A city drainage department needs a battery-run zoom inspection camera on a pole, so that one person at street level can look up the pipes of a manhole without climbing in. Today a blocked or cracked pipe means sending for a crawler van. The crew lowers the camera, stands it in the channel, aims it from a tablet and reads how far off a defect lies.

The crews have a Wi-Fi tablet and a repeater to set at the rim. Shafts are wet, gritty and often misty, and sometimes flood. Crews test for gas first, so explosion protection is not asked for. Gloved hands must be able to set the viewing height, change the battery and part the camera from its pole, all without tools. Everything must stand hosing down.

The department buys by tender together with neighbouring towns and keeps its equipment for years. This is a premium tool: repairability counts for more than the lowest price, but cost is still compared.

| Need | Target or limit |
|---|---|
| Smallest channel to stand in | 150 mm wide |
| Clear shaft opening | 400 mm |
| Length in use / stowed | at least 3.5 m / at most 1.9 m |
| Mass, ready for use | at most 6 kg |
| Viewing height, set by hand | adjustable by at least 25 mm |
| Aim, up and down from level | at least 40° each way, end to end within 10 s |
| Picture | full HD, 20 times zoom |
| Distance reading | to 50 m |
| Running time, new battery, 20 °C | 4 h |
| Push down on the pole's top | 200 N |
| Knock on the aiming joint | 2 N m without damage |
| Sealing | IP68, 5 m of water |
| Yearly volume | 300 |

**Design reasoning**

**What the shaft asks for**

Three loads size the structure. A person leaning on the pole puts 200 N on its top. With about 50 N of weight, the foot carries 250 N. Five metres of water press on the camera with 0.05 MPa. A knock puts 2 N m on the tilt joint. Everything below the benching has to fit a channel 150 mm wide.

**Standing in a 150 mm channel**

A tripod needs flat benching, and a single spike lets the picture swing. I choose a round hoop, 140 mm wide, of 16 x 2 mm stainless tube. It sits in the channel and still lets the user turn the camera by hand. With 125 N on each leg, its crown sees 125 x 62 = 7.8 N m, or 28 MPa.

Two 10 mm rods of 316 rise from it, 124 mm apart. They have to pass the yoke's cheeks, so they stand 25 mm ahead of the tilt axis. The hoop therefore rakes back by 15°, which puts its foot under the pole again. The offset bends each rod with 125 x 25 = 3.1 N m, or 36 MPa at its circlip groove; 316 yields at about 200 MPa.

**Setting the height in gloves**

The yoke slides 30 mm on the rods. Set screws would need a tool and mark the rods, so each rod has a slit collet between two 14° cones, closed by a bronze nut that a lobed wheel and a ring lever turn. A hand torque of 2.5 N m on the M18 thread gives 2.5 / (0.2 x 0.018) = 690 N. Two cones turn that into 2 x 690 / tan(14° + 8.5°) = 3.3 kN on the rod. At a wet friction of 0.1, two rods hold about 670 N against 250 N. The collets are phenolic laminate, which creeps much less than acetal.

**A pole that comes apart for washing**

Five carbon tubes, 46 to 30 mm across, take the camera from 1.70 to 3.96 m and keep 90 mm of overlap. Even if the whole length were the thinnest tube, at 60 GPa it would buckle at π² x 60,000 x 13,700 / 3,960² = 520 N. The outer tubes end well below the grip, which saves weight. The price is reach: longer outer tubes would open farther from the same stowed length.

Twist locks inside the tubes would collect grit where nobody can wash it out. I put an aluminium collar with a cam lever outside each joint, closing on a slit acetal liner. With 1 kN in the bolt, the grip is 2π x 1,000 x 0.12 = 750 N. Two screws free the liner, and with the drag screw out the inner tube comes out too. That drag screw presses a rubber pad on the tube. Set to 60 N, it outweighs the 53 N of the whole camera, so an opened section does not run out until the rubber relaxes; how soon the screw needs resetting is to be tested.

At the bottom, a slit socket stands on a 38 mm post. A cam lever clamps it and a snap button backs it up.

**Tilting without a brake**

The head hangs between two cheeks on 6801 bearings, 87 mm apart. I budget 1.7 kg for it. Even with its centre of mass 40 mm off the axis, that is 1.7 x 9.81 x 0.04 = 0.7 N m, plus the drag of four O-rings.

A gear motor straight on the axis would need a brake or a holding current. A single-start worm with a lead angle of 4.2° holds by itself at a friction of 0.1. The 90 rpm motor and 40-tooth wheel give 13.5° a second, so 90° takes 6.7 s. The motor's 0.25 N m becomes 0.25 x 40 x 0.4 = 4 N m, well above the 1.5 N m rating.

Such a worm cannot be driven backwards, so a knock would land on its teeth. The bronze wheel therefore sits between two keyed plates under a 700 N disc spring and slips at 2 x 0.15 x 700 x 0.0097 = 2.0 N m. Software stops the head at 45°, and a pin in a slot stops it at 48°.

**Seeing through mist**

Zoom and focus come in a bought 20 times block camera. Two white 10 W LEDs, run at 6 W, sit at the focus of turned and polished reflectors. In mist, full white light throws back glare, so two weaker yellow lamps of 3 W can take over. A 2 W ring heater keeps the lens window clear, and the head is filled with dry gas. The laser rangefinder has a dowelled housing of its own under the head, where it is aimed by three screws on rubber washers.

**Keeping water out**

Static O-rings of 1.5 mm cord lie in grooves 1.15 mm deep, a squeeze of 23%. Outboard of each bearing, two O-rings turn with the head round the fixed trunnion. At 5 m, the 3 mm lens window sees 1.24 x 0.05 x 20.5² / 3² = 2.9 MPa.

**Power and the one moving cable**

A supply cable along the pole would have to follow four sliding joints. Eight 18650 cells travel with the camera instead: 14.4 V x 6.7 Ah = 96 Wh. They are sealed in a fluted can, 66 mm across, that screws onto a dock behind the neck. The power board lies in the dock under its own sealed lid, so it stays dry while the battery is off.

One 5 mm cable runs from the neck down the left cheek and through the hollow trunnion. For 90° of tilt a slip ring is not worth its cost and wear. A loop of loose cores inside the head takes the twist. Gap pads lead the electronics' heat into the rear cover.

**Making 300 a year**

Nothing here needs a mould. Most structural pieces are milled or turned from 6061 and anodised, so their shapes keep to straight tool access and corner radii a cutter can leave. The hoop is bent, the wheel hobbed, and gaskets and thin plates are laser-cut. Trunnions and rods are 316, because they run wet in seals and guides.

**Assembly and service**

Lamps, windows and the aimed rangefinder go on the head from outside. The trunnions and clutch follow, and the clutch is set through the still empty left port. Then come the tilt drive and the camera with its boards, all from the rear, and one cover closes the head. The neck is built on the bench and screwed to the top plate. The cable lies in an open slot of the plate and in a channel under a screwed cover, so the head comes off with its cable attached.

**Check against the brief**

- Channel 150 mm: met, 140 mm wide up to 180 mm above the channel's bottom.
- Opening 400 mm: met, about 200 x 250 mm at the worst, with the release lever swung out.
- Length 3.5 m, stowed 1.9 m: met, 3.96 m open and 1.70 m stowed, or 1.73 m with the foot extended.
- Mass 6 kg: 5.4 kg as budgeted, to be weighed.
- Height 25 mm: met, 30 mm.
- Gloves, no tools: height, battery and pole need no tool; the snap button, 8 mm across in a 14.5 mm dish, is to be tested in gloves, and the dish widened if they can't press it.
- Aim 40° each way, in 10 s: range met at 45° each way; 6.7 s by calculation, to be timed under load.
- Picture: met by the camera's rating, 1920 x 1080 and 20 times.
- Distance: the module is rated to 80 m; to be tested in a wet pipe.
- Wi-Fi: the aerial stands outside the neck; its reach to the repeater is to be tested.
- Running time: 96 / 22 = 4.4 h by calculation with the white lamps full on. Lamps, camera, encoder, radio, laser and heater alone take 20.9 W, and 4 h allows 24 W; converter losses and tilting must still be added up. The margin is thin, so it is to be tested; an aged or cold pack will fall short.
- 200 N push: hoop, rods, rod locks and pole carry it by calculation; the wet grip of collets and collars is to be tested.
- 2 N m knock: the wheel's teeth see about 67 MPa; the clutch setting is to be tested.
- IP68: to be tested on every head, neck and battery; hosing down needs a jet test too.
- Cost at 300 a year: not costed; quotes are needed before the tender. So much milling is the price of having no tooling.

Weak spots remain. The lens stands at least 106 mm above the channel's bottom, so it looks into a 150 mm pipe from above its middle. The white lamps, 50 mm higher, stand above that pipe's crown, and there the yellow pair has to do most of the work. The buyer has yet to say whether that view will do; if not, the tilt axis must come lower. Turned crosswise with the head level, the rear cover reaches 80 mm out, past the channel's 75 mm; benching over 100 mm high stops it even with the yoke raised, and calls for longer rods. The battery also takes several turns to change.

design.py (build123d, millimetres) builds the pieces and their assembly, and ends with product, the parts list, where each made piece names the folder of its shop programs. Its other words: bodies: what moves as one, the first standing still; joins: how the copies of a body hold; joints: a tree, each at 0 in the pose drawn; after: joints that move first; holds_by: the pair that keeps a setting, or hand, or load; stops: copies that meet at the end of a range; couples: gears, screws, belts and cables; cables: drawn only; order: each copy with the way it comes from, and how far; show: about six seconds of the product at work; stands: false if it is held, hung or bolted down; comes_out: pulls right out; yearly: how many are made in a year; spec: the ratings, loads, sizes and flows of such a product; drives: what moves each axis; tools: tool points with their payload. Part 1 of 4:

FILE: design.py
"""Pole-mounted manhole zoom camera: a sealed tilting head in a yoke, on a hoop foot, under a five-section carbon pole."""

from math import acos, atan2, cos, degrees, hypot, pi, radians, sin, sqrt, tan

from build123d import *


# ---------------------------------------------------------------- common sizes
PITCH = {2: 0.4, 2.5: 0.45, 3: 0.5, 4: 0.7, 5: 0.8}  # ISO 261 coarse
CLEAR = {2: 2.4, 2.5: 2.9, 3: 3.4, 4: 4.5, 5: 5.5}  # ISO 273 medium
CAP_HEAD = {2: 3.8, 2.5: 4.5, 3: 5.5, 4: 7}  # ISO 4762
KEY = {2: 1.5, 2.5: 2, 3: 2.5, 4: 3}
SUNK_HEAD = 2.24  # ISO 10642, times the thread
RUN_OUT = 2  # pitches of drilled hole under a thread
POINT, JIG_POINT = 140, 118  # drill points on the mill and on the drill press
RELIEF_D, RELIEF_W = 1.4, 2  # thread relief: under the major diameter, and its width
COIN_SLOT = (2, 1.5)
EDGE_BREAK = 0.3  # on milled edges that a hand meets
CORD, GROOVE_W, GROOVE_D = 1.5, 2.1, 1.15  # O-ring cord and its groove
WINDOW_CORD, WINDOW_GROOVE_W, WINDOW_GROOVE_D = 2, 2.7, 1.5  # the same under the lens window
GROOVE_OFF = 2.25  # from a cavity's wall to the middle of its groove
BOARD_T, SPACER = 1.6, 3
PRESS, SLIP = 0.02, 0.02  # a pin's hole is reamed so much under it or over it
DEEP = {"plug": 7.5, "cheek": 12.5, "wire cover": 5.5, "neck": 12.5, "radio": 4.5, "dock": 8.2, "aerial": 7.5, "power board": 4.8, "post": 11, "cover": 7, "dowel": 6, "bracket": 7.5, "tray": 7.5, "bezel": 5.5, "star": 4.2,
        "wing": 4.8, "chin": 7, "purge": 9, "plate": 6.8, "module": 3.8, "clip": 7, "valve": 7.5}  # depths of blind threads

# ---------------------------------------------------------------- hoop and rods
HOOP_W, HOOP_D, HOOP_WALL, HOOP_LEG, RAKE = 140, 16, 2, 35, 15  # raked, so that the foot lies under the pole
ROD_X, ROD_Y, ROD_D, ROD_TOP = (HOOP_W - HOOP_D) / 2, -25, 10, 253
KNUCKLE_Z = HOOP_D / 2 + (HOOP_LEG + ROD_X) * cos(radians(RAKE))
KNUCKLE_D, KNUCKLE_W, KNUCKLE_FLAT, KNUCKLE_PIN = 24, 13, 9.5, 3
PLUG_D, PLUG_L, HOOP_SCREW = HOOP_D - 2 * HOOP_WALL - 0.25, 16, 8
HOOP_SINK = 0.2  # of the screws' heads under the tube's crest
SPIGOT_L = 15  # the rod enters its knuckle at full diameter
HOOP_TRAVEL, KEYWAY_W, KEYWAY_D = 30, 3.2, 1.5
BUFFER_D, BUFFER_H, BUFFER_GIVE, BUFFER_SHIM = 15, 6, 4, (16, 1)  # the yoke lands on a rubber ring round each rod
CIRCLIP = {10: (9.6, 1.8, 2.4), 12: (11.5, 2.1, 3.3)}  # DIN 471: groove, width of the ring and its gap
CIRCLIP_T, CIRCLIP_SLOT, CIRCLIP_LUG = 1, 1.1, 3.3

# ---------------------------------------------------------------- yoke
AXIS_Z, TILT, TILT_RANGE, TILT_STOP = 106, 15, 45, 48
PLATE_Z, PLATE_T, PLATE_X, PLATE_FRONT, PLATE_BACK = 188, 5, 76, -37, 18.5
PLATE_LOBE, PLATE_BLEND = 3, (40, 52)  # the front edge swells round each rod, and blends in between these
DECK = PLATE_Z + PLATE_T
CHEEK_X, CHEEK_T, CHEEK_R, CHEEK_Y, CHEEK_H = 55, 8, 13, 0.5, PLATE_Z - AXIS_Z
CHEEK_SCREWS, CHEEK_HEEL, CHEEK_FLARE = (-6, 13), 17.5, (56, 66)
CABLE_D, CORES_D = 5, 3.3  # the M8 cordset, and its eight cores of 1 mm without their jacket
CHANNEL_W, CHANNEL_D, CHANNEL_Y, WIRE_BORE = 6, 6, 3.5, 16  # the cable's plug passes the bore
CABLE_X, CABLE_BUSH, BUSH_RIM, BUSH_RIM_T, BUSH_PANEL = CHEEK_X + CHEEK_T - CHANNEL_D / 2, 8, 10.5, 1.5, 3
COVER_T, BOSS_T, BOSS_TOP, BOSS_EDGE = 1.5, 4.5, 35, 0.8  # the wire cover, and its boss over the pivot
BOW_D, BOW_TOP, BOSS_SINK = 3.2, 29, 5.2  # the groove in the boss, in which the cable bends
WIRE_COVER_SCREWS = [(-6, 58), (9.5, 58), (-6.5, 16), (7.5, 16)]
STOP_R, STOP_D, STOP_L, STOP_DEEP, STOP_SEAT = 22, 5, 10, 2.5, 6.1
GUIDE_THREAD, GUIDE_FLANGE, GUIDE_FLANGE_H, GUIDE_L = 20, 24, 6, 33.5
GUIDE_Z = PLATE_Z - GUIDE_FLANGE_H
GUIDE_NUT, GUIDE_NUT_H, GUIDE_NUT_FLATS = 26, 3.5, 24
KEEPER_R, KEEPER_ANGLE, KEEPER_NOTCH = 13.5, 30, 5.8  # a screw's head lies in a notch of the flange, so that the knob can't turn the guide
LINER_D, LINER_L, LINER_PLAY = 12, 28, 0.06
COLLET_D, COLLET_LAND, COLLET_SLIT, CONE_L, CONE_ANGLE, CONE_GAP = 14, 1, 1.5, 4.5, 14, 0.5  # at this angle a side the collet lets go by itself
LOCK_THREAD, LOCK_PITCH, LOCK_RELIEF, LOCK_ROOT, LOCK_NUT_D, TAKE_UP = 18, 1.5, 2.5, 15.8, 22, 1  # the knob can follow a worn collet down by the take-up
SKIRT_BORE, SKIRT_H, LOCK_SEAL, LOCK_SEAL_Z = 18.3, 8.5, 16, 3.8  # the nut's skirt runs on an O-ring, which keeps the grease in its thread
KNOB_Z = DECK + GUIDE_NUT_H + TAKE_UP
WHEEL_R, WHEEL_LOBES, WHEEL_T, WHEEL_HUB, WHEEL_HUB_H, WHEEL_ANGLE, LOBE_R, LOBE_HOLLOW = 27, 5, 11.5, 30, 5, 42, 5, 12
WHEEL_SCREWS, WHEEL_DIMPLE = (-90, -150), (3.1, 0.25)  # angles of the set screws in its hub, and their seats in the nut
RING_HUB, RING_HUB_H, RING_ARM, RING_REACH, RING_D, RING_EYE, RING_ANGLE = 26, 16, 4.5, 27, 22, 14, -25
RING_FLUTES, RING_FLUTE_D, RING_FLUTE_DEEP, RING_FLUTE_L = 20, 2.5, 0.6, 7
RING_BORE_H, RING_PRESS = 14, 0.05
SERVICE_Y, SERVICE_D, SERVICE_H, SERVICE_THREAD = -11, 28, 3.5, 12

# ---------------------------------------------------------------- neck, battery and coupling
NECK_X, NECK_FRONT, NECK_BACK, NECK_H, NECK_SLOPE = 23.5, -36, 41, 33, (3, 16)
NECK_TOP = DECK + NECK_H
ROOM_X, ROOM_FRONT, ROOM_BACK, ROOM_H, ROOM_R = 17, -18, 25, 24, 5
NECK_SCREWS = [(s * 15.5, y) for s in (-1, 1) for y in (-28.5, 34)]
POST_SCREWS = [(s * 8.5, t * 8.5) for s in (-1, 1) for t in (-1, 1)]
RADIO_SCREWS, RADIO = [(-11, -14.5), (11, -14.5)], (28, 26)
POST_SEAL, POST_PILOT, DOCK_PILOT, DOCK_PILOT_L, DOCK_SCREW = 32, 10, 25, 3, 8.5
DOCK_SLOT = (17, 7)  # the leads pass it with their plugs on
POST_SINK, DOCK_SINK, COAX_HOLE, POST_PILOT_DEEP = (8, 4.5), (7.5, 4), (4, 4), 2.5  # diameter and depth
CONNECTOR_AT, AERIAL_AT, BUTTON_AT, COAX_X = (13, 11.5), (14, 26), (-4, 8.5), -13.5  # y, and height over the deck
AERIAL_SWIVEL, AERIAL_LIFT = 55, 35  # from the jack's axis, and from the level
CONNECTOR_HOLE, CONNECTOR_SINK, CONNECTOR_PANEL, CONNECTOR_FACE, PLUG_TURN, PLUG_ARM, PLUG_LIFT = 10.2, 17, 3, 8, 21, 24, 35  # IEC 61076-2-104 M8
DOCK_D, DOCK_FLANGE, DOCK_FLOOR, DOCK_L, DOCK_BORE, DOCK_THREAD, DOCK_PITCH = 56, 5, 8, 28, 40.4, 50, 2
DOCK_FACE, DOCK_SEAT = 24, 42  # the lid's outer face and its bore
DOCK_MOUTH, DOCK_LEAD, DOCK_BLEND = 42.9, 1.3, 2  # ISO 3601-2 lead-in of 19 degrees for the lid's O-ring, at the mouth and again behind the circlip's groove
LID_CLIP, LID_CLIP_T, LID_CLIP_SLOT, LID_CLIP_W, LID_CLIP_LUG, LID_CLIP_GAP = 44.5, 1.75, 1.85, 4.1, 5.9, 7  # DIN 472 for 42: groove and ring
POWER_BOARD_D, POWER_SCREW, POWER_SPACER, PACK_PLUG, UNDER_PLUG = 40, 16, 5, -1.5, (5.2, 8.6)
CONTACT_D, CONTACT_GAP, CONTACT_PITCH, TARGET_T, LID_T, LID_RECESS, LID_BOSS = 16, 2.5, 3, 3, 5.5, 30, 36
PACK_D, PACK_L, PAD_D, PAD_T, PAD_SET = 62, 70, 56, 3, 2  # eight 18650 cells, seven round one, with their sleeve and protection board
CAN_D, CAN_COLLAR, CAN_BORE, CAN_END, VENT_THREAD, CAN_SEAL, DOCK_LID_SEAL = 66, 20, 62.4, 4, 6, 49, 39
CAN_FLUTES, CAN_FLUTE_D, CAN_FLUTE_DEEP, CAN_FLUTE_L = 16, 12, 0.6, 50  # a grip for a wet hand
POST_BASE, POST_BASE_H, POST_D, POST_H, POST_HOLLOW = 42, 18, 38, 65, (30, 48)
SOCKET_Z = NECK_TOP + POST_BASE_H
SOCKET_D, SOCKET_H, SOCKET_SEAT, SOCKET_BOND, SOCKET_SLIT = 47, 51, 44, 50, (2.5, 44)
SNAP_H, SNAP_D, SNAP_BODY, SNAP_L, SNAP_TRAVEL = 21, 8, 10, 20, 5
SNAP_DISH, SNAP_OUT, SNAP_DOME = 14.5, 4.5, 1.2  # the dish lets a fingertip press the button clear
CLAMP_D, CLAMP_H, CLAMP_BOLT_X, CLAMP_LUG = 54, 14, -25.5, (-20, 11.5)
CLAMP_BORE, RING_DIMPLE, RING_SCREWS, BOLT_LOCK_Y = SOCKET_SEAT + 0.04, (3.1, 0.75), (-30, -5), 6
CAM_R, CAM_THROW, CAM_PAST, CAM_W, BARREL_D, BARREL_L, FORK_W = 7, 1.3, 15, 12, 8, 10, 4.4
SHOE_L, SHOE_H, SHOE_T, SHOE_R, SHOE_HOLE = 11, 3.5, 2, CAM_R + 2 * CAM_THROW, 4.8  # each cam lies in the cradle of an acetal shoe, which has room for its throw
CAM_LIFT = CAM_R + CAM_THROW * cos(radians(CAM_PAST))  # the cam rests past its high point
CAM_AT = (CAM_R - CAM_LIFT, CAM_THROW * sin(radians(CAM_PAST)))
RELEASE_R, RELEASE_TIP, RELEASE_FORK = 33.5, (36, -9), 8.5
RELEASE_PIVOT = (CLAMP_BOLT_X, CLAMP_LUG[0] - SHOE_T - CAM_LIFT)

# ---------------------------------------------------------------- pole
CLOSED, TUBE_D, TUBE_WALL = 1700, (46, 42, 38, 34, 30), (1, 1, 1, 1, 1.5)
TUBE_BORE = [d - 2 * wall for d, wall in zip(TUBE_D, TUBE_WALL)]
COLLAR_Z, COLLAR_H, COLLAR_WALL, COLLAR_SEAT, COLLAR_EDGE = (577, 900, 1164, 1387), 36, 4, 18, 1.5
GLUE_LINE, COLLAR_LIP, LIP_PLAY, CROSS_SLIT, COLLAR_SLIT = 0.1, 1.5, 0.3, 1.5, 2.5  # the lip lies between tube and liner, and lets bush and sleeve pass
LINER_Z, GRIP_PLAY, LINER_SLIT = COLLAR_SEAT + COLLAR_LIP, 0.3, 3  # the slit liner hugs and wipes its tube, and has this play to open into
COLLAR_SCREW_Z, SCREW_FLAT = 27, (6.5, 0.5)  # height and depth of the flat under the screw's head
COLLAR_BOLT_Z, COLLAR_BOLT_OUT, SPINE_X, SPINE_OUT, SPINE_ROOT = 28.5, 6.5, 11.5, 14.5, 4.2
BOLT_HEX, HEAD_SLOT_DEEP = 7, 0.8  # ISO 4017 M4
LEVER_L, LEVER_T, LEVER_TOE = 52, 4, (21, 26)
DRAG_Z, DRAG_OVALS = 25, [(15, 11, 0.7), (10, 5.5, 1.2)]  # length, width and depth
DRAG_PAD_D, DRAG_PAD_T, DRAG_PAD_Z, DRAG_WINDOW, DRAG_SCREW_L = 8, 3, DRAG_Z + 1, 10.5, 3  # the pad lies in a window of the liner, which leaves it room to bulge
BOND_PIN, BOND_PIN_Z, BOND_PIN_ANGLE = (3, 5), 13, 65
BUSH_FLANGE, BUSH_L, BUSH_WALL, BUSH_PIN_Z, SOCKET_PINS, SLEEVE_T, OVERLAP = 4, 18, 4, 12, (15, 35), 0.75, 90
SLEEVE_L = OVERLAP - BUSH_FLANGE
GRIP_D, GRIP_L, FERRULE_D, FERRULE_L, END_CAP_H = 38, 170, 34, 46, 6
BUSH_Z = [SOCKET_Z + SOCKET_H + SOCKET_BOND + k * BUSH_L for k in range(4)]
TUBE_FROM = [SOCKET_Z + SOCKET_H] + [z + BUSH_FLANGE for z in BUSH_Z]
TUBE_TO = [z + COLLAR_SEAT for z in COLLAR_Z] + [CLOSED - END_CAP_H]
POLE_TRAVEL = [COLLAR_Z[k] + LINER_Z - BUSH_Z[k] - OVERLAP for k in range(4)]  # every tube runs from the socket to its own collar, and the pole opens to 3.96 m

# ---------------------------------------------------------------- head; origin where tilt axis and line of sight cross
FACE, HALF, CHIN, LAMP_BACK, CHIN_BACK, SPLIT = -26, 52, -32, 6, 20, 32
LAMP_X, LAMP_Z, SADDLE_R = 26, 50.5, 12
FLANGE_Z, FLANGE_R = (-42.5, 53.5), 10
REBATE_X, REBATE_Z, REBATE_BACK, REBATE_R = 40.5, -21, 5, 4.5
SCALLOP_AT, SCALLOP_R, SCALLOP_ANGLE, SCALLOP_D = (40.5, 20.5), 6, 40, 4
BAY_X, BAY_Z, BAY_R, WELL_X, WELL_Z, WELL_R, TROUGH = 47.5, (-32.5, 43.5), 6, 43, (-19, 32.5), 5.5, (23, -27)
LEDGE_Y, SEAT_Y, RELIEF_Y, FLOOR_Y, RELIEF_Z = 23, 11.5, 8.5, -18, 11.5  # floors of the cavity
COVER_SCREWS = [(x, z) for x in (-38, -13, 13, 38) for z in (FLANGE_Z[0] + 3.2, FLANGE_Z[1] - 3.2)]
COVER_DOWELS = [(0, FLANGE_Z[0] + 3.2), (0, FLANGE_Z[1] - 3.2)]
CUP_X, CUP_Z, CUP_R, CUP_WALL, CUP_FLANGE, CUP_BACK, BULGE_R = 39, (-32.5, 31.5), 6, 3, 6, 80, 11.6
BEZEL_D, BEZEL_T, BEZEL_BORE, BEZEL_PCD, BEZEL_DOTS = 48, 3.2, 34, 42, 18
BEZEL_SINK, BEZEL_DIMPLE, WIRE_HOLE, CHIN_HOLE, CHIN_PORT = (4.4, 2), (2, 1.5), 2.5, 6, 8  # the counterbore is DIN 974-1 for M2
LAMP_GLASS, GLASS_T, LAMP_SEAL, REFLECTOR_D, MIRROR_D = 38, 3, 33, 30.7, 29.6
GASKET_T, GASKET_SET, BAFFLE_T = 1, 0.8, 6
LAMP_BORES = [(LAMP_GLASS + 0.2, GLASS_T + GASKET_SET), (REFLECTOR_D + 0.1, 11), (26, 21.5)]  # diameter and depth
STAR_D, STAR_SCREW, DIE_H, LAMP_WIRE = 20, 8.5, 0.8, (20, 40.5)
LENS_RING, LENS_RING_H, LENS_RING_X, LENS_OPENING, LENS_GLASS, LENS_SEAL = 60, 6.5, 26.5, 36, 45, 39
NOSE_SEAT, HEATER, HEATER_NOTCH = LENS_OPENING + 0.2, (35, 30, 0.2), (4, 0.4)  # the seat centres the camera's nose
WING_X, WING_Z, WING_T = 50.5, 14.5, 4
WING_SCREWS = [(s * x, t * z) for s in (-1, 1) for x, z in ((29.5, 11), (46.5, 10.5)) for t in (-1, 1)]
FOG_X, FOG_OPENING, FOG_FLANGE, FOG_FLANGE_T, FOG_D, FOG_DEEP, FOG_WIRE_X = 37, 18, 20, 2.8, 16, 5.9, 31
FOG_GAP = 0.3  # the lens's foot stands clear of the LED's board, and its O-ring holds it against the surround
PURGE_Y, PURGE_Z, PURGE_D, PURGE_H, PURGE_THREAD, PURGE_L = -8, 65, 14, 10, 8, 7.5
VALVE_THREAD, VALVE_SEAT = 5, 12  # the filling valve lies under the cap
RANGER_Z, RANGER_WINDOW, RANGER_GLASS, RANGER_PLATE_T = -50.5, (28, 17), (33, 22, 2), 2.5
RANGER_PLATE = [(31.5, -37.5), (27, -63.5)]
RANGER_SCREWS = [(s * x, z) for s in (-1, 1) for x, z in ((26.4, -42.3), (23.4, -58.7))]
CHIN_EAR, CHIN_GAP, CHIN_STEP, CHIN_NARROW, CHIN_KEEL = (43.5, 49, -26), (36, -35), 4, 33, -69
CHIN_SEAM = 0.6  # the tongue between the gaps stands back from the face
CHIN_ROOM, CHIN_ROOM_R, CHIN_FLOOR, CHIN_SEAT = (15, -20, 15.5), 3.5, -59.5, -51
CHIN_SCREWS = [(s * 27, y) for s in (-1, 1) for y in (-9, 12)]
CHIN_DOWELS = [(s * 27, 1.5) for s in (-1, 1)]
MODULE_SCREWS, AIMING_WASHER, AIMING_SET, CHIN_WIRE = [(-10, -1), (10, -1), (0, 11)], (6, 2.7, 2), 1.6, (-10, 8)

# ---------------------------------------------------------------- tilt joint
JOURNAL, BEARING_D, BEARING_W, BEARING_X, LAND_D, STUB_D, STUB_L, STUB_SEAT = 12, 21, 5, 41, 14, 18, 6, 6.3  # bearing 6801
CARTRIDGE_THREAD, CARTRIDGE_PILOT, CARTRIDGE_FLANGE, CARTRIDGE_OUT, PILOT_DEEP = 26, 27, 34, 54.5, 3.7
SEAL_X, SPANNER_R, SPANNER_HOLE, FLAT_D, TRUNNION_BORE = (48.9, 52.2), 13, (3, 1.4), 1, 7
BEND_BORE, BEND_X, POTTING_L = 11, 48, 9  # the cable starts its bend in the trunnion's counterbore
MODULE, TEETH, WORM_D, BACKLASH, GEAR_W, GEAR_X = 0.8, 40, 11, 0.07, 6, 36
LEAD = pi * MODULE
HELIX = degrees(atan2(MODULE, WORM_D))  # 4.2 degrees: it locks itself
WORM_Z = (MODULE * TEETH + WORM_D) / 2
WORM_FROM, WORM_L, WORM_THREAD_L, WORM_HUB, WORM_BORE, WORM_SCREW = -7.95, 18.9, 13, 8.8, 4.02, 16
CLUTCH_D, CLUTCH_T, KEY_FLAT, SHIM_RING, SPRING_H, NUT_T = 26, 1.5, 1.5, 0.5, 1.2, 3
NUT_X = GEAR_X - GEAR_W / 2 - CLUTCH_T - SPRING_H
BRACKET_X, BRACKET_T, BRACKET_NOSE, BRACKET_WEB = 25, 3.5, (-12, -8.75), (4, 16.5, 24.5)
BRACKET_SCREWS, MOTOR_PCD, MOTOR_D, MOTOR_Y = [(29.5, 37), (41, 37)], 17, 22, SEAT_Y + BRACKET_T
BRACKET_DOWELS, BRACKET_TAB = [(13, 35.5), (35, 37)], (9.5, 32, 38)  # the dowels hold the worm's centre distance
MOTOR_SCREWS = [(GEAR_X + s * MOTOR_PCD / 2 * cos(pi / 4), WORM_Z - s * MOTOR_PCD / 2 * sin(pi / 4)) for s in (-1, 1)]
MOTOR_BOSS, MOTOR_CAN, GEARBOX_L, MOTOR_L, MOTOR_HOLE, WORM_BUSH = 12, 21.9, 21.7, 32, 2.7, 5.5
ANGLE_SCREWS, ANGLE_BOARD, ANGLE_LEAD = [(-5, 20.5), (5, 20.5)], (20, -6, 25), 13.5
P_CLIP_AT, P_CLIP_D, P_CLIP_W, P_CLIP_T, P_CLIP_REACH = (-26, 37), 3.2, 10, 1.2, 9.5  # it grips the main cable behind its twist loop

# ---------------------------------------------------------------- camera block and boards
BLOCK_NOSE, BLOCK_BARREL, BLOCK_BOX, BLOCK_X, BLOCK_Z = (-22, -16), 42, (24, 68), 24.5, (-28, 30)
ZOOM_TRAVEL, FOCUS_TRAVEL, GROUP_D, GROUP_L, ZOOM_Y, FOCUS_Y = 24, 6, 24, 6, -8, 34
TRAY_T, TRAY_R, TRAY_SCREW, TRAY_EAR, TRAY_BACK = 1.5, 1.5, (42, -22), (37.5, 46, -18), 66
BLOCK_SCREWS = [(s * 16, y) for s in (-1, 1) for y in (34, 60)]
CONTROL_BOARD, CONTROL_SCREWS = (29, 75, -28, 30), [(y, z) for y in (42, 64) for z in (-23, 25)]
ENCODER, ENCODER_AT, ENCODER_CHIP = 38, (49, -8.5), (24, 24, 4)
ENCODER_PAD, DRIVER_PAD, BLOCK_PAD = (24, 24, 6.5), (38, 14, 8.5), (40, 28, 2)  # gap pads, which lead the heat into the rear cover
DRIVER_PAD_Y, BLOCK_PAD_Y = 45, 51
ENCODER_SCREWS = [(ENCODER_AT[0] + s * 16, ENCODER_AT[1] + t * 15) for s in (-1, 1) for t in (-1, 1)]

# A piece's +z turned to the front, the back, the right, the left and downward
FRONT, BACK, RIGHT, LEFT, DOWN = Rot(90, 0, 0), Rot(-90, 0, 0), Rot(0, 90, 0), Rot(0, -90, 0), Rot(180, 0, 0)
UNDER = (Align.CENTER, Align.CENTER, Align.MAX)
OVER = (Align.CENTER, Align.CENTER, Align.MIN)
SIDES = (-1, 1)


# ================================================================ sketches and features
def rounded(corners):
    """A face from corners (u, v) or (u, v, radius)."""
    points, ends = [Vector(*c[:2]) for c in corners], []
    for k, corner in enumerate(corners):
        p, r = points[k], corner[2] if len(corner) > 2 else 0
        a, b = (points[k - 1] - p).normalized(), (points[(k + 1) % len(points)] - p).normalized()
        half = acos(a.dot(b)) / 2
        ends.append((p + a * r / tan(half), p + (a + b).normalized() * (r / sin(half) - r), p + b * r / tan(half)) if r else (p,))
    arcs = [Edge.make_three_point_arc(*e) for e in ends if len(e) == 3]
    lines = [Edge.make_line(a[-1], b[0]) for a, b in zip(ends, ends[1:] + ends[:1]) if (a[-1] - b[0]).length > 1e-6]
    face = Face(Wire(arcs + lines))
    return face if face.normal_at().Z > 0 else -face


def both_sides(corners):
    """Corners of the right half, followed by their mirror images."""
    return corners + [(-c[0], *c[1:]) for c in reversed(corners) if c[0]]


def frame(u0, u1, v0, v1, r=0, grow=0):
    return rounded([(u, v, r + grow if r else 0) for u, v in ((u0 - grow, v0 - grow), (u1 + grow, v0 - grow), (u1 + grow, v1 + grow), (u0 - grow, v1 + grow))])


def chamfered(profile):
    """Corners (diameter, z) of a turned section; a third number is the chamfer at that corner."""
    points, out = [Vector(c[0] / 2, c[1]) for c in profile], []
    for k, corner in enumerate(profile):
        p = points[k]
        out += [p + (q - p).normalized() * corner[2] for q in (points[k - 1], points[(k + 1) % len(points)])] if len(corner) > 2 else [p]
    return [(round(p.X, 4), round(p.Y, 4)) for p in out]


def half_section(profile):
    return Plane.XZ * rounded(chamfered(profile))


def across(y):
    """The sketch plane (x, z) at y; it extrudes toward the front."""
    return Plane.XZ.offset(-y)


def bore(d, depth, point=None):
    """A blind hole down from each current location."""
    Cylinder(d / 2, depth, align=UNDER, mode=Mode.SUBTRACT)
    if point:
        with Locations((0, 0, -depth)):
            Cone(0, d / 2, d / 2 / tan(radians(point / 2)), align=UNDER, mode=Mode.SUBTRACT)


def tapped(d, depth, pitch=None):
    """A blind thread with its drilled run-out."""
    pitch = pitch or PITCH[d]
    bore(d, depth)
    bore(d - pitch, depth + RUN_OUT * pitch, POINT)


def countersunk(d, depth, sunk=0):
    bore(CLEAR[d], depth)
    Cone(0, SUNK_HEAD * d / 2 + sunk, SUNK_HEAD * d / 2 + sunk, align=UNDER, mode=Mode.SUBTRACT)


def lead_in(d, size=0.4):
    Cone(d / 2 - 0.1, d / 2 + size, size + 0.1, align=UNDER, mode=Mode.SUBTRACT)


def seal_seat(d):
    """Diameter of the recess for an O-ring that lies round a spigot of diameter d."""
    return d + 2 * GROOVE_W


def ring_groove(d, cord=CORD, width=GROOVE_W):
    """The face groove for an O-ring of bore d."""
    with BuildSketch() as groove:
        Circle((d + cord + width) / 2)
        Circle((d + cord - width) / 2, mode=Mode.SUBTRACT)
    return groove.sketch


def frame_groove(room):
    """The face groove round a cavity (u0, u1, v0, v1, corner radius)."""
    return frame(*room, grow=GROOVE_OFF + GROOVE_W / 2) - frame(*room, grow=GROOVE_OFF - GROOVE_W / 2)


def turned(profile):
    with BuildPart() as part:
        revolve(half_section(profile), Axis.Z)
    return part.part


def ring(outer, inner, height):
    with BuildPart() as part:
        with BuildSketch():
            Circle(outer / 2)
            if inner:
                Circle(inner / 2, mode=Mode.SUBTRACT)
        extrude(amount=height)
    return part.part


def polar(r, angle):
    return r * cos(radians(angle)), r * sin(radians(angle))


# ================================================================ hoop, rods and their locks
def make_hoop():
    with BuildPart() as hoop:
        with BuildLine(Plane.XZ) as path:
            Line((-ROD_X, -KNUCKLE_FLAT), (-ROD_X, -HOOP_LEG))
            ThreePointArc((-ROD_X, -HOOP_LEG), (0, -HOOP_LEG - ROD_X), (ROD_X, -HOOP_LEG))
            Line((ROD_X, -HOOP_LEG), (ROD_X, -KNUCKLE_FLAT))
        with BuildSketch(Plane.XY.offset(-KNUCKLE_FLAT)):
            with Locations((-ROD_X, 0)):
                Circle(HOOP_D / 2)
                Circle(HOOP_D / 2 - HOOP_WALL, mode=Mode.SUBTRACT)
        sweep(path=path.line)
        chamfer(hoop.edges().group_by(Axis.Z)[-1].filter_by(lambda e: e.radius > HOOP_D / 2 - 0.1), 1)
        with Locations(*[Pos(s * ROD_X, HOOP_D / 2, -KNUCKLE_FLAT - HOOP_SCREW) * BACK for s in SIDES]):
            countersunk(3, HOOP_D / 2, HOOP_SINK)
    return hoop.part


def make_knuckle():
    with BuildPart() as knuckle:
        with BuildSketch(Plane.YZ):
            Circle(KNUCKLE_D / 2)
            with Locations(Pos(0, -KNUCKLE_FLAT), Rot(0, 0, 180 - RAKE) * Pos(0, -KNUCKLE_FLAT)):
                Rectangle(KNUCKLE_D, KNUCKLE_D, align=(Align.CENTER, Align.MAX), mode=Mode.SUBTRACT)
        extrude(amount=KNUCKLE_W / 2, both=True)
        revolve(half_section([(0, -KNUCKLE_FLAT), (PLUG_D, -KNUCKLE_FLAT), (PLUG_D, -KNUCKLE_FLAT - PLUG_L, 0.6), (0, -KNUCKLE_FLAT - PLUG_L)]), Axis.Z)
        with Locations(Rot(-RAKE, 0, 0) * Pos(0, 0, KNUCKLE_FLAT)):
            bore(ROD_D, SPIGOT_L + 1, JIG_POINT)
            lead_in(ROD_D)
        Cylinder((KNUCKLE_PIN - PRESS) / 2, KNUCKLE_W, rotation=(0, 90, 0), mode=Mode.SUBTRACT)
        with Locations(Pos(0, PLUG_D / 2, -KNUCKLE_FLAT - HOOP_SCREW) * BACK):
            tapped(3, DEEP["plug"])
    return knuckle.part


ROD_L, BUFFER_Z = ROD_TOP - KNUCKLE_Z, GUIDE_Z - BUFFER_H
ROD_CLIP = BUFFER_Z - BUFFER_SHIM[1] - CIRCLIP_T - KNUCKLE_Z
ROD = [(0, KNUCKLE_FLAT - SPIGOT_L), (ROD_D - 0.04, KNUCKLE_FLAT - SPIGOT_L, 0.5), (ROD_D - 0.04, KNUCKLE_FLAT), (ROD_D, KNUCKLE_FLAT + 1), (ROD_D, ROD_CLIP), (CIRCLIP[ROD_D][0], ROD_CLIP),
       (CIRCLIP[ROD_D][0], ROD_CLIP + CIRCLIP_SLOT), (ROD_D, ROD_CLIP + CIRCLIP_SLOT), (ROD_D, ROD_L, 0.8), (0, ROD_L)]
KEYWAY_FROM = GUIDE_Z + GUIDE_FLANGE_H / 2 - BUFFER_GIVE - KNUCKLE_Z


def keyway():  # it lies at the side, where the rod bends least; its top stops the slide
    with BuildSketch(Plane.YZ.offset(ROD_D / 2)) as slot:
        with Locations((0, KEYWAY_FROM + (HOOP_TRAVEL + BUFFER_GIVE) / 2)):
            SlotCenterToCenter(HOOP_TRAVEL + BUFFER_GIVE - 0.15, KEYWAY_W, rotation=90)
    return slot.sketch


def make_rod():
    """Cold-drawn bar."""
    with BuildPart() as rod:
        revolve(half_section(ROD), Axis.Z)
        extrude(keyway(), -KEYWAY_D, mode=Mode.SUBTRACT)
        Cylinder((KNUCKLE_PIN + 0.1) / 2, ROD_D, rotation=(0, 90, 0), mode=Mode.SUBTRACT)
    return rod.part


def make_buffer():
    return ring(BUFFER_D, ROD_D - 0.3, BUFFER_H)


def cone_d(depth):
    """The collet's diameter, so far from its land."""
    return round(COLLET_D - 2 * depth * tan(radians(CONE_ANGLE)), 3)


CONE_MOUTH, CONE_END, CONE_DEEP = cone_d(CONE_GAP), cone_d(CONE_GAP + CONE_L + 0.5), CONE_L + 0.5  # of the seats in guide and nut
KNOB_ON_GUIDE = KNOB_Z - GUIDE_Z
GUIDE_SHANK, GUIDE_RELIEF = (GUIDE_FLANGE_H + 3, KNOB_ON_GUIDE - 0.5), (KNOB_ON_GUIDE + SKIRT_H - LOCK_RELIEF, KNOB_ON_GUIDE + SKIRT_H)
GUIDE_LAND, GUIDE_ROOT, GUIDE_GROOVE = SKIRT_BORE - 0.1, SKIRT_BORE - 2 * GROOVE_D, [KNOB_ON_GUIDE + LOCK_SEAL_Z + s * GROOVE_W / 2 for s in SIDES]
GUIDE = [(LINER_D, 0, 0.3), (GUIDE_FLANGE, 0, 0.8), (GUIDE_FLANGE, GUIDE_FLANGE_H, 0.3), (GUIDE_THREAD, GUIDE_FLANGE_H), (GUIDE_THREAD, GUIDE_SHANK[1], 0.6), (GUIDE_LAND, GUIDE_SHANK[1]),
         (GUIDE_LAND, GUIDE_GROOVE[0]), (GUIDE_ROOT, GUIDE_GROOVE[0]), (GUIDE_ROOT, GUIDE_GROOVE[1]), (GUIDE_LAND, GUIDE_GROOVE[1]), (GUIDE_LAND, GUIDE_RELIEF[0]), (LOCK_ROOT, GUIDE_RELIEF[0]),
         (LOCK_ROOT, GUIDE_RELIEF[1]), (LOCK_THREAD, GUIDE_RELIEF[1]), (LOCK_THREAD, GUIDE_L, 1), (CONE_MOUTH, GUIDE_L), (CONE_END, GUIDE_L - CONE_DEEP), (CONE_END, LINER_L), (LINER_D, LINER_L)]
GUIDE_HOLES = [Rot(0, 0, a) * Pos(GUIDE_FLANGE / 2, 0, GUIDE_FLANGE_H / 2) * RIGHT for a in (0, -90, 180)]  # for the stop screw, and for the two that hold the liner
KEEPERS = [polar(KEEPER_R, 90 - s * KEEPER_ANGLE) for s in SIDES]  # behind the rod, on its outer side


def make_rod_guide():
    with BuildPart() as guide:
        revolve(half_section(GUIDE), Axis.Z)
        with Locations(*GUIDE_HOLES):
            bore(3, GUIDE_FLANGE / 2)
        with Locations(*[(x, y, GUIDE_FLANGE_H) for x, y in KEEPERS]):
            bore(KEEPER_NOTCH, GUIDE_FLANGE_H)
    return guide.part


def guide_nut_outline():
    with BuildSketch() as outline:
        Circle(GUIDE_NUT / 2)
        Rectangle(GUIDE_NUT_FLATS, GUIDE_NUT, mode=Mode.INTERSECT)
    return outline.sketch


def make_guide_nut():
    with BuildPart() as nut:
        extrude(guide_nut_outline(), GUIDE_NUT_H)
        with Locations(DOWN):
            bore(GUIDE_THREAD, GUIDE_NUT_H)
    return nut.part


LINER = [(ROD_D + LINER_PLAY, 0, 0.3), (LINER_D - 0.02, 0), (LINER_D - 0.02, LINER_L, 0.3), (ROD_D + LINER_PLAY, LINER_L)]


def make_guide_liner():
    with BuildPart() as liner:
        revolve(half_section(LINER), Axis.Z)
        with Locations(GUIDE_HOLES[0]):
            bore(KEYWAY_W, GUIDE_FLANGE / 2)
    return liner.part


COLLET_L, COLLET_Z = 2 * CONE_L + COLLET_LAND, GUIDE_Z + GUIDE_L + CONE_GAP - CONE_L
COLLET = [(ROD_D - 0.04, 0, 0.3), (cone_d(CONE_L), 0), (COLLET_D, CONE_L), (COLLET_D, CONE_L + COLLET_LAND), (cone_d(CONE_L), COLLET_L), (ROD_D - 0.04, COLLET_L)]


def make_collet():
    """A cone at each end, so that a load on the rod draws it into one of them; slit, so that the rod springs it open."""
    with BuildPart() as collet:
        revolve(half_section(COLLET), Axis.Z)
        Box(COLLET_D, COLLET_SLIT, COLLET_L, align=(Align.MIN, Align.CENTER, Align.MIN), mode=Mode.SUBTRACT)
    return collet.part


def wheel_screws(d):
    return [Rot(0, 0, a - WHEEL_ANGLE) * Pos(d / 2, 0, WHEEL_HUB_H / 2) * RIGHT for a in WHEEL_SCREWS]


NUT_L, NUT_CONE = WHEEL_T + RING_BORE_H, COLLET_Z + CONE_L + COLLET_LAND + CONE_GAP - KNOB_Z
NUT_SEATS, NUT_RELIEF = (LOCK_NUT_D - 0.04, LOCK_NUT_D + RING_PRESS), (NUT_CONE - LOCK_RELIEF, NUT_CONE)  # the wheel slides on, the ring lever is pressed on
COLLET_NUT = [(SKIRT_BORE + 0.8, 0), (NUT_SEATS[0], 0, 0.3), (NUT_SEATS[0], WHEEL_T), (NUT_SEATS[1], WHEEL_T + 0.5), (NUT_SEATS[1], NUT_L, 0.6), (CONE_END, NUT_L), (CONE_END, NUT_CONE + CONE_DEEP), (CONE_MOUTH, NUT_CONE),
              (SKIRT_BORE, NUT_CONE), (SKIRT_BORE, NUT_RELIEF[0]), (LOCK_THREAD, NUT_RELIEF[0]), (LOCK_THREAD, SKIRT_H), (SKIRT_BORE, SKIRT_H - (SKIRT_BORE - LOCK_THREAD) / 2), (SKIRT_BORE, 1)]


def make_collet_nut():
    """The core of the knob: wheel and ring lever both turn it."""
    with BuildPart() as nut:
        revolve(half_section(COLLET_NUT), Axis.Z)
        with Locations(*wheel_screws(LOCK_NUT_D)):
            bore(*WHEEL_DIMPLE, JIG_POINT)
    return nut.part


def make_lock_wheel():
    step, lobe = 360 / WHEEL_LOBES, WHEEL_R - LOBE_R
    hollow = lobe * cos(radians(step / 2)) + sqrt((LOBE_R + LOBE_HOLLOW) ** 2 - (lobe * sin(radians(step / 2))) ** 2)
    touch = Vector(lobe, 0) + (Vector(*polar(hollow, step / 2)) - Vector(lobe, 0)).normalized() * LOBE_R
    with BuildPart() as wheel:
        with BuildSketch(Plane.XY.offset(WHEEL_HUB_H)):
            Circle(touch.length)
            with PolarLocations(lobe, WHEEL_LOBES):
                Circle(LOBE_R)
            with PolarLocations(hollow, WHEEL_LOBES, step / 2):
                Circle(LOBE_HOLLOW, mode=Mode.SUBTRACT)
        extrude(amount=WHEEL_T - WHEEL_HUB_H)
        chamfer(wheel.edges().filter_by(GeomType.CIRCLE), 0.8)
        Cylinder(WHEEL_HUB / 2, WHEEL_HUB_H, align=OVER)
        with Locations((0, 0, WHEEL_T)):
            bore(LOCK_NUT_D, WHEEL_T)
            lead_in(LOCK_NUT_D)
        with Locations(*wheel_screws(WHEEL_HUB)):
            bore(3, WHEEL_HUB / 2)
    return wheel.part


RING_Z = KNOB_Z + WHEEL_T
RING_FLUTE_AT = [polar((RING_HUB + RING_FLUTE_D) / 2 - RING_FLUTE_DEEP, 360 / RING_FLUTES * (k + 0.5)) for k in range(RING_FLUTES)]


def make_ring_lever():
    with BuildPart() as lever:
        with BuildSketch() as arm:
            Circle(RING_HUB / 2)
            Rectangle(RING_REACH, RING_EYE, align=(Align.MIN, Align.CENTER))
            with Locations((RING_REACH, 0)):
                Circle(RING_D / 2)
            fillet(arm.vertices().filter_by(lambda v: abs(abs(v.Y) - RING_EYE / 2) < 0.01), 6)
            with Locations((RING_REACH, 0)):
                Circle(RING_EYE / 2, mode=Mode.SUBTRACT)
        extrude(amount=RING_ARM)
        revolve(half_section([(0, 0), (RING_HUB, 0), (RING_HUB, RING_HUB_H, 1), (0, RING_HUB_H)]), Axis.Z)
        with Locations(*[(x, y, RING_HUB_H) for x, y in RING_FLUTE_AT]):
            bore(RING_FLUTE_D, RING_FLUTE_L)
        with Locations(DOWN):
            bore(LOCK_NUT_D, RING_BORE_H)
            lead_in(LOCK_NUT_D)
            bore(ROD_D + 0.5, RING_HUB_H)
    return lever.part


# ================================================================ yoke
def cable_slot():
    """The cable is laid in from the edge, with its plug on."""
    return frame(-PLATE_X - CHANNEL_W, -CABLE_X, CHANNEL_Y - CHANNEL_W / 2, CHANNEL_Y + CHANNEL_W / 2)


def plate_outline():
    lobe = [(PLATE_BLEND[0], PLATE_FRONT, 25), (PLATE_BLEND[1], PLATE_FRONT - PLATE_LOBE, 25), (PLATE_X, PLATE_FRONT - PLATE_LOBE, PLATE_X - ROD_X)]
    return rounded(both_sides([*lobe, (PLATE_X, 4, 12), (PLATE_X - 8, PLATE_BACK, 5), (NECK_X, PLATE_BACK, 6), (NECK_X, NECK_BACK, 2)]))


KEEPER_AT = [(s * ROD_X + x, ROD_Y + y) for s, (x, y) in zip(SIDES, KEEPERS)]


def make_top_plate():
    with BuildPart() as plate:
        extrude(plate_outline(), PLATE_T)
        chamfer(plate.edges().filter_by(Axis.Z, reverse=True), 0.5)
        with Locations(*[(s * ROD_X, ROD_Y, PLATE_T) for s in SIDES]):
            bore(GUIDE_THREAD + 0.2, PLATE_T)
        with Locations(*[Pos(x, y) * DOWN for x, y in KEEPER_AT]):
            bore(3, PLATE_T)
        with Locations(*[(s * (CHEEK_X + CHEEK_T / 2), y, PLATE_T) for s in SIDES for y in CHEEK_SCREWS]):
            countersunk(4, PLATE_T)
        with Locations(*[Pos(x, y) * DOWN for x, y in NECK_SCREWS]):
            countersunk(5, PLATE_T)
        with Locations(Pos(0, SERVICE_Y) * DOWN):
            bore(SERVICE_THREAD, PLATE_T)
            bore(seal_seat(SERVICE_THREAD), GROOVE_D)
        with Locations(Pos(-CABLE_X, CHANNEL_Y) * DOWN):
            bore(CABLE_BUSH, PLATE_T)
            bore(BUSH_RIM + 0.5, PLATE_T - BUSH_PANEL)
        extrude(cable_slot(), PLATE_T, mode=Mode.SUBTRACT)
    return plate.part


SERVICE_PLUG = [(0, 0), (SERVICE_D, 0, 0.8), (SERVICE_D, SERVICE_H), (SERVICE_THREAD - RELIEF_D, SERVICE_H), (SERVICE_THREAD - RELIEF_D, SERVICE_H + RELIEF_W), (SERVICE_THREAD, SERVICE_H + RELIEF_W),
                (SERVICE_THREAD, SERVICE_H + PLATE_T + 1, 0.6), (0, SERVICE_H + PLATE_T + 1)]


def make_service_plug():
    with BuildPart() as plug:
        revolve(half_section(SERVICE_PLUG), Axis.Z)
        Box(SERVICE_D, *COIN_SLOT, align=OVER, mode=Mode.SUBTRACT)
    return plug.part


def cheek_outline(inset=0):
    front, back, heel, top = CHEEK_Y - CHEEK_R + inset, CHEEK_Y + CHEEK_R - inset, CHEEK_HEEL - inset, CHEEK_H - inset
    return rounded([(front, top), (front, inset - CHEEK_R, CHEEK_R - inset), (back, inset - CHEEK_R, CHEEK_R - inset), (back, CHEEK_FLARE[0], 12), (heel, CHEEK_FLARE[1], 12), (heel, top)])


def cheek(side):
    """Origin on the tilt axis, midway between the cheeks."""
    inward = LEFT if side > 0 else RIGHT
    with BuildPart() as part:
        extrude(Plane.YZ.offset(side * CHEEK_X) * cheek_outline(), side * CHEEK_T)
        with Locations(Pos(side * CHEEK_X, 0, 0) * inward):
            bore(STUB_D, STUB_SEAT)
            lead_in(STUB_D)
        with Locations(Pos(side * (CHEEK_X + CHEEK_T / 2), CHEEK_Y + CHEEK_R, 0) * BACK):
            bore(4, CHEEK_R)
        with Locations(*[(side * (CHEEK_X + CHEEK_T / 2), y, CHEEK_H) for y in CHEEK_SCREWS]):
            tapped(4, DEEP["cheek"])
    return part.part


def make_drive_cheek():
    with BuildPart() as part:
        add(cheek(1))
        with Locations(Pos(CHEEK_X, 0, STOP_R) * LEFT):
            bore(STOP_D - PRESS, STOP_SEAT, POINT)
            lead_in(STOP_D - PRESS, 0.3)
    return part.part


def channel(top=CHEEK_H + 2):  # it runs out at the cheek's top
    with BuildSketch() as slot:
        SlotCenterPoint((CHANNEL_Y * top / CHEEK_H / 2, top / 2), (0, 0), CHANNEL_W)
    return slot.sketch


def make_wire_cheek():
    outer = -CHEEK_X - CHEEK_T
    with BuildPart() as part:
        add(cheek(-1))
        extrude(Plane.YZ.offset(outer) * channel(), CHANNEL_D, mode=Mode.SUBTRACT)
        with Locations(Pos(outer, 0, 0) * LEFT):
            bore(WIRE_BORE, CHEEK_T)
        with Locations(*[Pos(outer, y, z) * LEFT for y, z in WIRE_COVER_SCREWS]):
            tapped(2.5, DEEP["wire cover"])
    return part.part


def cover_boss():
    r = CHEEK_R - 0.5
    return rounded([(CHEEK_Y - r, BOSS_TOP, 6), (CHEEK_Y - r, -r, r), (CHEEK_Y + r, -r, r), (CHEEK_Y + r, BOSS_TOP, 6)])


def make_wire_cover():
    """Origin on the tilt axis, in the face that lies on the cheek."""
    with BuildPart() as cover:
        extrude(Plane.YZ * cheek_outline(0.5), -COVER_T)
        extrude(Plane.YZ * cover_boss(), -BOSS_T)
        chamfer(cover.faces().sort_by(Axis.X)[0].edges(), BOSS_EDGE)
        extrude(Plane.YZ * channel(BOW_TOP), -BOW_D, mode=Mode.SUBTRACT)
        with Locations(*[Pos(-BOSS_T, y, z) * LEFT for y, z in WIRE_COVER_SCREWS]):
            bore(CLEAR[2.5], BOSS_T)
            bore(BOSS_SINK, BOSS_T - COVER_T)
    return cover.part


NECK_ROOM = (-ROOM_X, ROOM_X, ROOM_FRONT, ROOM_BACK, ROOM_R)


def neck_side():
    return Plane.YZ * rounded([(NECK_FRONT, 0), (NECK_BACK, 0), (NECK_BACK, NECK_H), (NECK_FRONT + NECK_SLOPE[0], NECK_H, 1), (NECK_FRONT, NECK_H - NECK_SLOPE[1], 2)])


def dock_slot():
    with BuildSketch() as slot:
        SlotOverall(*DOCK_SLOT)
    return slot.sketch

def make_neck():
    with BuildPart() as neck:
        extrude(neck_side(), NECK_X, both=True)
        extrude(frame(*NECK_ROOM), ROOM_H, mode=Mode.SUBTRACT)
        extrude(frame_groove(NECK_ROOM), GROOVE_D, mode=Mode.SUBTRACT)
        with Locations(*[Pos(x, y) * DOWN for x, y in NECK_SCREWS]):
            tapped(5, DEEP["neck"])
        with Locations(*[Pos(x, y, ROOM_H) * DOWN for x, y in POST_SCREWS]):
            bore(*POST_SINK)
            bore(CLEAR[4], NECK_H - ROOM_H)
        with Locations(*[Pos(x, y, ROOM_H) * DOWN for x, y in RADIO_SCREWS]):
            tapped(2.5, DEEP["radio"])
        with Locations(Pos(COAX_X, AERIAL_AT[0], ROOM_H) * DOWN):
            bore(*COAX_HOLE)
        with Locations((0, 0, NECK_H)):
            bore(POST_PILOT, POST_PILOT_DEEP)
        extrude(Pos(0, 0, NECK_H) * ring_groove(POST_SEAL), -GROOVE_D, mode=Mode.SUBTRACT)
        with Locations(Pos(0, NECK_BACK, NECK_H / 2) * BACK):
            bore(seal_seat(DOCK_PILOT), GROOVE_D)
            bore(DOCK_PILOT, DOCK_PILOT_L + 0.2)
            with Locations(*[(0, s * DOCK_SCREW, -DOCK_PILOT_L - 0.2) for s in SIDES]):
                tapped(4, DEEP["dock"])
        extrude(across(NECK_BACK) * Pos(0, NECK_H / 2) * dock_slot(), NECK_BACK - ROOM_BACK + 1, mode=Mode.SUBTRACT)
        with Locations(Pos(-NECK_X, *CONNECTOR_AT) * LEFT):
            bore(CONNECTOR_SINK, NECK_X - ROOM_X - CONNECTOR_PANEL)
            bore(CONNECTOR_HOLE, NECK_X - ROOM_X + 1)
        with Locations(Pos(-NECK_X, *AERIAL_AT) * LEFT):
            tapped(6, DEEP["aerial"], 0.75)
        with Locations(Pos(NECK_X, *BUTTON_AT) * RIGHT):
            bore(12, NECK_X - ROOM_X + 1)
    return neck.part


POWER_TOP, CONTACT_SEAT = DOCK_FLOOR + POWER_SPACER + BOARD_T, CONTACT_D + 0.1
DOCK_LID_Z, DOCK_LID_D, CLIP_SLOT = POWER_TOP + POWER_SPACER, DOCK_SEAT - 0.1, (DOCK_FACE, DOCK_FACE + LID_CLIP_SLOT)
DOCK_LAND, DOCK_GROOVE, DOCK_NECK, DOCK_RELIEF, DOCK_ROOT = 51.4, 6.4, 10.2, 3.2, DOCK_THREAD - 1.4 * DOCK_PITCH
DOCK = [(0, -DOCK_PILOT_L), (DOCK_PILOT - 0.06, -DOCK_PILOT_L, 0.5), (DOCK_PILOT - 0.06, 0), (DOCK_D, 0, 3), (DOCK_D, DOCK_FLANGE), (DOCK_LAND, DOCK_FLANGE), (DOCK_LAND, DOCK_GROOVE), (DOCK_LAND - 2 * GROOVE_D, DOCK_GROOVE),
        (DOCK_LAND - 2 * GROOVE_D, DOCK_GROOVE + GROOVE_W), (DOCK_LAND, DOCK_GROOVE + GROOVE_W), (DOCK_LAND, DOCK_NECK, 0.4), (DOCK_ROOT, DOCK_NECK), (DOCK_ROOT, DOCK_NECK + DOCK_RELIEF),
        (DOCK_THREAD, DOCK_NECK + DOCK_RELIEF), (DOCK_THREAD, DOCK_L, 1.3), (DOCK_MOUTH, DOCK_L), (DOCK_SEAT, DOCK_L - DOCK_LEAD), (DOCK_SEAT, CLIP_SLOT[1]), (LID_CLIP, CLIP_SLOT[1]), (LID_CLIP, CLIP_SLOT[0]),
        (DOCK_MOUTH, CLIP_SLOT[0]), (DOCK_SEAT, CLIP_SLOT[0] - DOCK_LEAD), (DOCK_SEAT, DOCK_LID_Z), (DOCK_BORE, DOCK_LID_Z), (DOCK_BORE, DOCK_FLOOR), (0, DOCK_FLOOR)]
DOCK_LEADS, POWER_SCREWS = (DOCK_L, CLIP_SLOT[0]), [(0, s * POWER_SCREW) for s in SIDES]


def make_dock():
    with BuildPart() as dock:
        revolve(half_section(DOCK), Axis.Z)
        fillet(dock.edges().filter_by(GeomType.CIRCLE).filter_by(lambda e: any(abs(e.arc_center.Z + DOCK_LEAD - z) < 0.01 for z in DOCK_LEADS) and e.radius < DOCK_MOUTH / 2), DOCK_BLEND)
        extrude(Pos(0, 0, DOCK_FLOOR) * dock_slot(), -DOCK_FLOOR - DOCK_PILOT_L, mode=Mode.SUBTRACT)
        with Locations(*[(0, s * DOCK_SCREW, DOCK_FLOOR) for s in SIDES]):
            bore(CLEAR[4], DOCK_FLOOR + DOCK_PILOT_L)
            bore(*DOCK_SINK)
        with Locations(*[(x, y, DOCK_FLOOR) for x, y in POWER_SCREWS]):
            tapped(2.5, DEEP["power board"])
    return dock.part


DOCK_LID_GROOVE, DOCK_LID_ROOT = (DOCK_LID_Z + DOCK_FACE - GROOVE_W) / 2, DOCK_SEAT - 2 * GROOVE_D
DOCK_LID = [(CONTACT_SEAT, DOCK_LID_Z), (DOCK_LID_D, DOCK_LID_Z, 0.2), (DOCK_LID_D, DOCK_LID_GROOVE), (DOCK_LID_ROOT, DOCK_LID_GROOVE), (DOCK_LID_ROOT, DOCK_LID_GROOVE + GROOVE_W),
            (DOCK_LID_D, DOCK_LID_GROOVE + GROOVE_W), (DOCK_LID_D, DOCK_FACE), (CONTACT_SEAT, DOCK_FACE, 0.3)]


def make_dock_lid():
    """It keeps the power board dry while the battery is off: it lies on a shoulder under a circlip, and only the bonded contacts pass through it."""
    return turned(DOCK_LID)


# The battery is a sealed unit that screws onto the dock, or onto the charger's
LID_Z, LID_RIM = DOCK_FACE + CONTACT_GAP, DOCK_L + 1
PACK_Z = LID_Z + LID_T
CAN_L = PACK_Z + PACK_L + PAD_SET + CAN_END
CAN_MOUTH, CAN_THREAD, CAN_SHOULDER, CAP_SEAT = DOCK_LAND + 0.1, 16, CAN_COLLAR + (CAN_D - DOCK_D) / 2, CAN_BORE + 0.8
CAN = [(CAN_MOUTH + 1, DOCK_FLANGE), (DOCK_D, DOCK_FLANGE, 0.3), (DOCK_D, CAN_COLLAR), (CAN_D, CAN_SHOULDER), (CAN_D, CAN_L, 0.4), (CAP_SEAT, CAN_L, 0.3), (CAP_SEAT, CAN_L - CAN_END), (CAN_BORE, CAN_L - CAN_END),
       (CAN_BORE, LID_RIM), (DOCK_THREAD, LID_RIM), (DOCK_THREAD, CAN_THREAD), (CAN_MOUTH, CAN_THREAD - (CAN_MOUTH - DOCK_THREAD) / 2), (CAN_MOUTH, DOCK_FLANGE + 1.2)]


def can_grip():
    with BuildSketch() as grip:
        Circle(CAN_D / 2)
        with PolarLocations((CAN_D + CAN_FLUTE_D) / 2 - CAN_FLUTE_DEEP, CAN_FLUTES):
            Circle(CAN_FLUTE_D / 2, mode=Mode.SUBTRACT)
    return grip.sketch


def make_battery_can():
    with BuildPart() as can:
        revolve(half_section(CAN), Axis.Z)
        extrude(frame(-CAN_D, CAN_D, -CAN_D, CAN_D) - can_grip(), CAN_FLUTE_L, mode=Mode.SUBTRACT)
    return can.part


BATTERY_LID = [(CONTACT_SEAT, LID_Z, 0.3), (LID_BOSS, LID_Z), (LID_BOSS, LID_RIM), (CAN_BORE - 0.15, LID_RIM, 0.4), (CAN_BORE - 0.15, PACK_Z), (LID_RECESS, PACK_Z), (LID_RECESS, LID_Z + TARGET_T),
               (CONTACT_SEAT, LID_Z + TARGET_T)]


def make_battery_lid():
    return turned(BATTERY_LID)


BATTERY_CAP = [(VENT_THREAD, CAN_L - CAN_END), (CAP_SEAT - 0.15, CAN_L - CAN_END, 0.1), (CAP_SEAT - 0.15, CAN_L), (VENT_THREAD, CAN_L)]


def make_battery_cap():
    return turned(BATTERY_CAP)


def make_battery_pad():
    """Its gap leads gas to the vent."""
    with BuildPart() as pad:
        with BuildSketch():
            Circle(PAD_D / 2)
            Circle(VENT_THREAD, mode=Mode.SUBTRACT)
            Rectangle(PAD_D, VENT_THREAD, align=(Align.MIN, Align.CENTER), mode=Mode.SUBTRACT)
        extrude(amount=PAD_T)
    return pad.part


POST = [(0, -2), (POST_PILOT - 0.06, -2, 0.4), (POST_PILOT - 0.06, 0), (POST_BASE, 0, 0.3), (POST_BASE, POST_BASE_H, 0.4), (POST_D - 0.08, POST_BASE_H), (POST_D - 0.08, POST_H, 1.5),
        (POST_HOLLOW[0], POST_H, 0.5), POST_HOLLOW, (0, POST_HOLLOW[1])]


def make_post():
    with BuildPart() as post:
        revolve(half_section(POST), Axis.Z)
        with Locations(*[Pos(x, y) * DOWN for x, y in POST_SCREWS]):
            tapped(4, DEEP["post"])
        with Locations(Pos(0, -POST_D / 2, POST_BASE_H + SNAP_H) * FRONT):
            bore(SNAP_BODY, SNAP_L + 0.5, JIG_POINT)
    return post.part


SOCKET_PLUG = TUBE_BORE[0] - 2 * GLUE_LINE  # bonded and pinned in the first tube
SOCKET = [(POST_D, 0, 0.8), (SOCKET_SEAT, 0, 0.4), (SOCKET_SEAT, CLAMP_H), (SOCKET_D, CLAMP_H), (SOCKET_D, SOCKET_H, 0.4), (SOCKET_PLUG, SOCKET_H), (SOCKET_PLUG, SOCKET_H + SOCKET_BOND, 0.5), (POST_D, SOCKET_H + SOCKET_BOND)]


SOCKET_PIN_AT = [Pos(0, TUBE_D[0] / 2, SOCKET_H + z) * BACK for z in SOCKET_PINS]
PIN_HOLE = BOND_PIN[0] + 0.1


def ring_screws(d):
    return [Rot(0, 0, a) * Pos(d / 2, 0, CLAMP_H / 2) * RIGHT for a in RING_SCREWS]


def make_socket():
    with BuildPart() as socket:
        revolve(half_section(SOCKET), Axis.Z)
        with BuildSketch(Plane.YZ):
            SlotOverall(2 * SOCKET_SLIT[1], SOCKET_SLIT[0], rotation=90)
        extrude(amount=-SOCKET_D, mode=Mode.SUBTRACT)
        with Locations(Pos(0, -SOCKET_D / 2, SNAP_H) * FRONT):
            bore(SNAP_D + 0.5, SOCKET_D / 2)
            Cone(0, SNAP_DISH / 2, SNAP_DISH / 2, align=UNDER, mode=Mode.SUBTRACT)
        with Locations(*ring_screws(SOCKET_SEAT)):
            bore(*RING_DIMPLE, JIG_POINT)  # the screws' tips in them keep the opened ring on
        with Locations(*SOCKET_PIN_AT):
            bore(PIN_HOLE, TUBE_D[0] / 2)
    return socket.part


def clamp_lug():
    return rounded([(CLAMP_BOLT_X - 6, CLAMP_LUG[0], 1), (-16, CLAMP_LUG[0]), (-16, CLAMP_LUG[1]), (CLAMP_BOLT_X - 6, CLAMP_LUG[1], 1)])


def bolt_slot():
    """The seat of the bolt's head."""
    half = CAP_HEAD[4] / 2 + 0.3
    return Pos(CLAMP_BOLT_X, CLAMP_H / 2) * frame(-12, half + 0.5, -half, half, 2.2)


RING_LOCKS = [(CLAMP_BOLT_X, BOLT_LOCK_Y), *[polar((CLAMP_D + SOCKET_SEAT) / 4, a) for a in RING_SCREWS]]  # set screws from below lock the bolt and the ring's screws


def make_clamp_ring():
    with BuildPart() as clamp:
        with BuildSketch():
            Circle(CLAMP_D / 2)
            add(clamp_lug())
            Circle(CLAMP_BORE / 2, mode=Mode.SUBTRACT)
            Rectangle(CLAMP_D, SOCKET_SLIT[0], align=(Align.MAX, Align.CENTER), mode=Mode.SUBTRACT)
        extrude(amount=CLAMP_H)
        extrude(across(CLAMP_LUG[1]) * bolt_slot(), -CLAMP_D / 2, mode=Mode.SUBTRACT)
        with Locations(Pos(CLAMP_BOLT_X, CLAMP_LUG[1], CLAMP_H / 2) * BACK):
            bore(CLEAR[4], CLAMP_LUG[1] - CLAMP_LUG[0])
        with Locations(*ring_screws(CLAMP_D)):
            bore(3, CLAMP_D / 2)
        with Locations(*[Pos(x, y) * DOWN for x, y in RING_LOCKS]):
            bore(3, CLAMP_H / 2)
    return clamp.part


def shoe_side():
    with BuildSketch() as side:
        add(frame(-SHOE_L / 2, SHOE_L / 2, 0, SHOE_H))
        with Locations((0, SHOE_T + SHOE_R)):
            Circle(SHOE_R, mode=Mode.SUBTRACT)
    return side.sketch
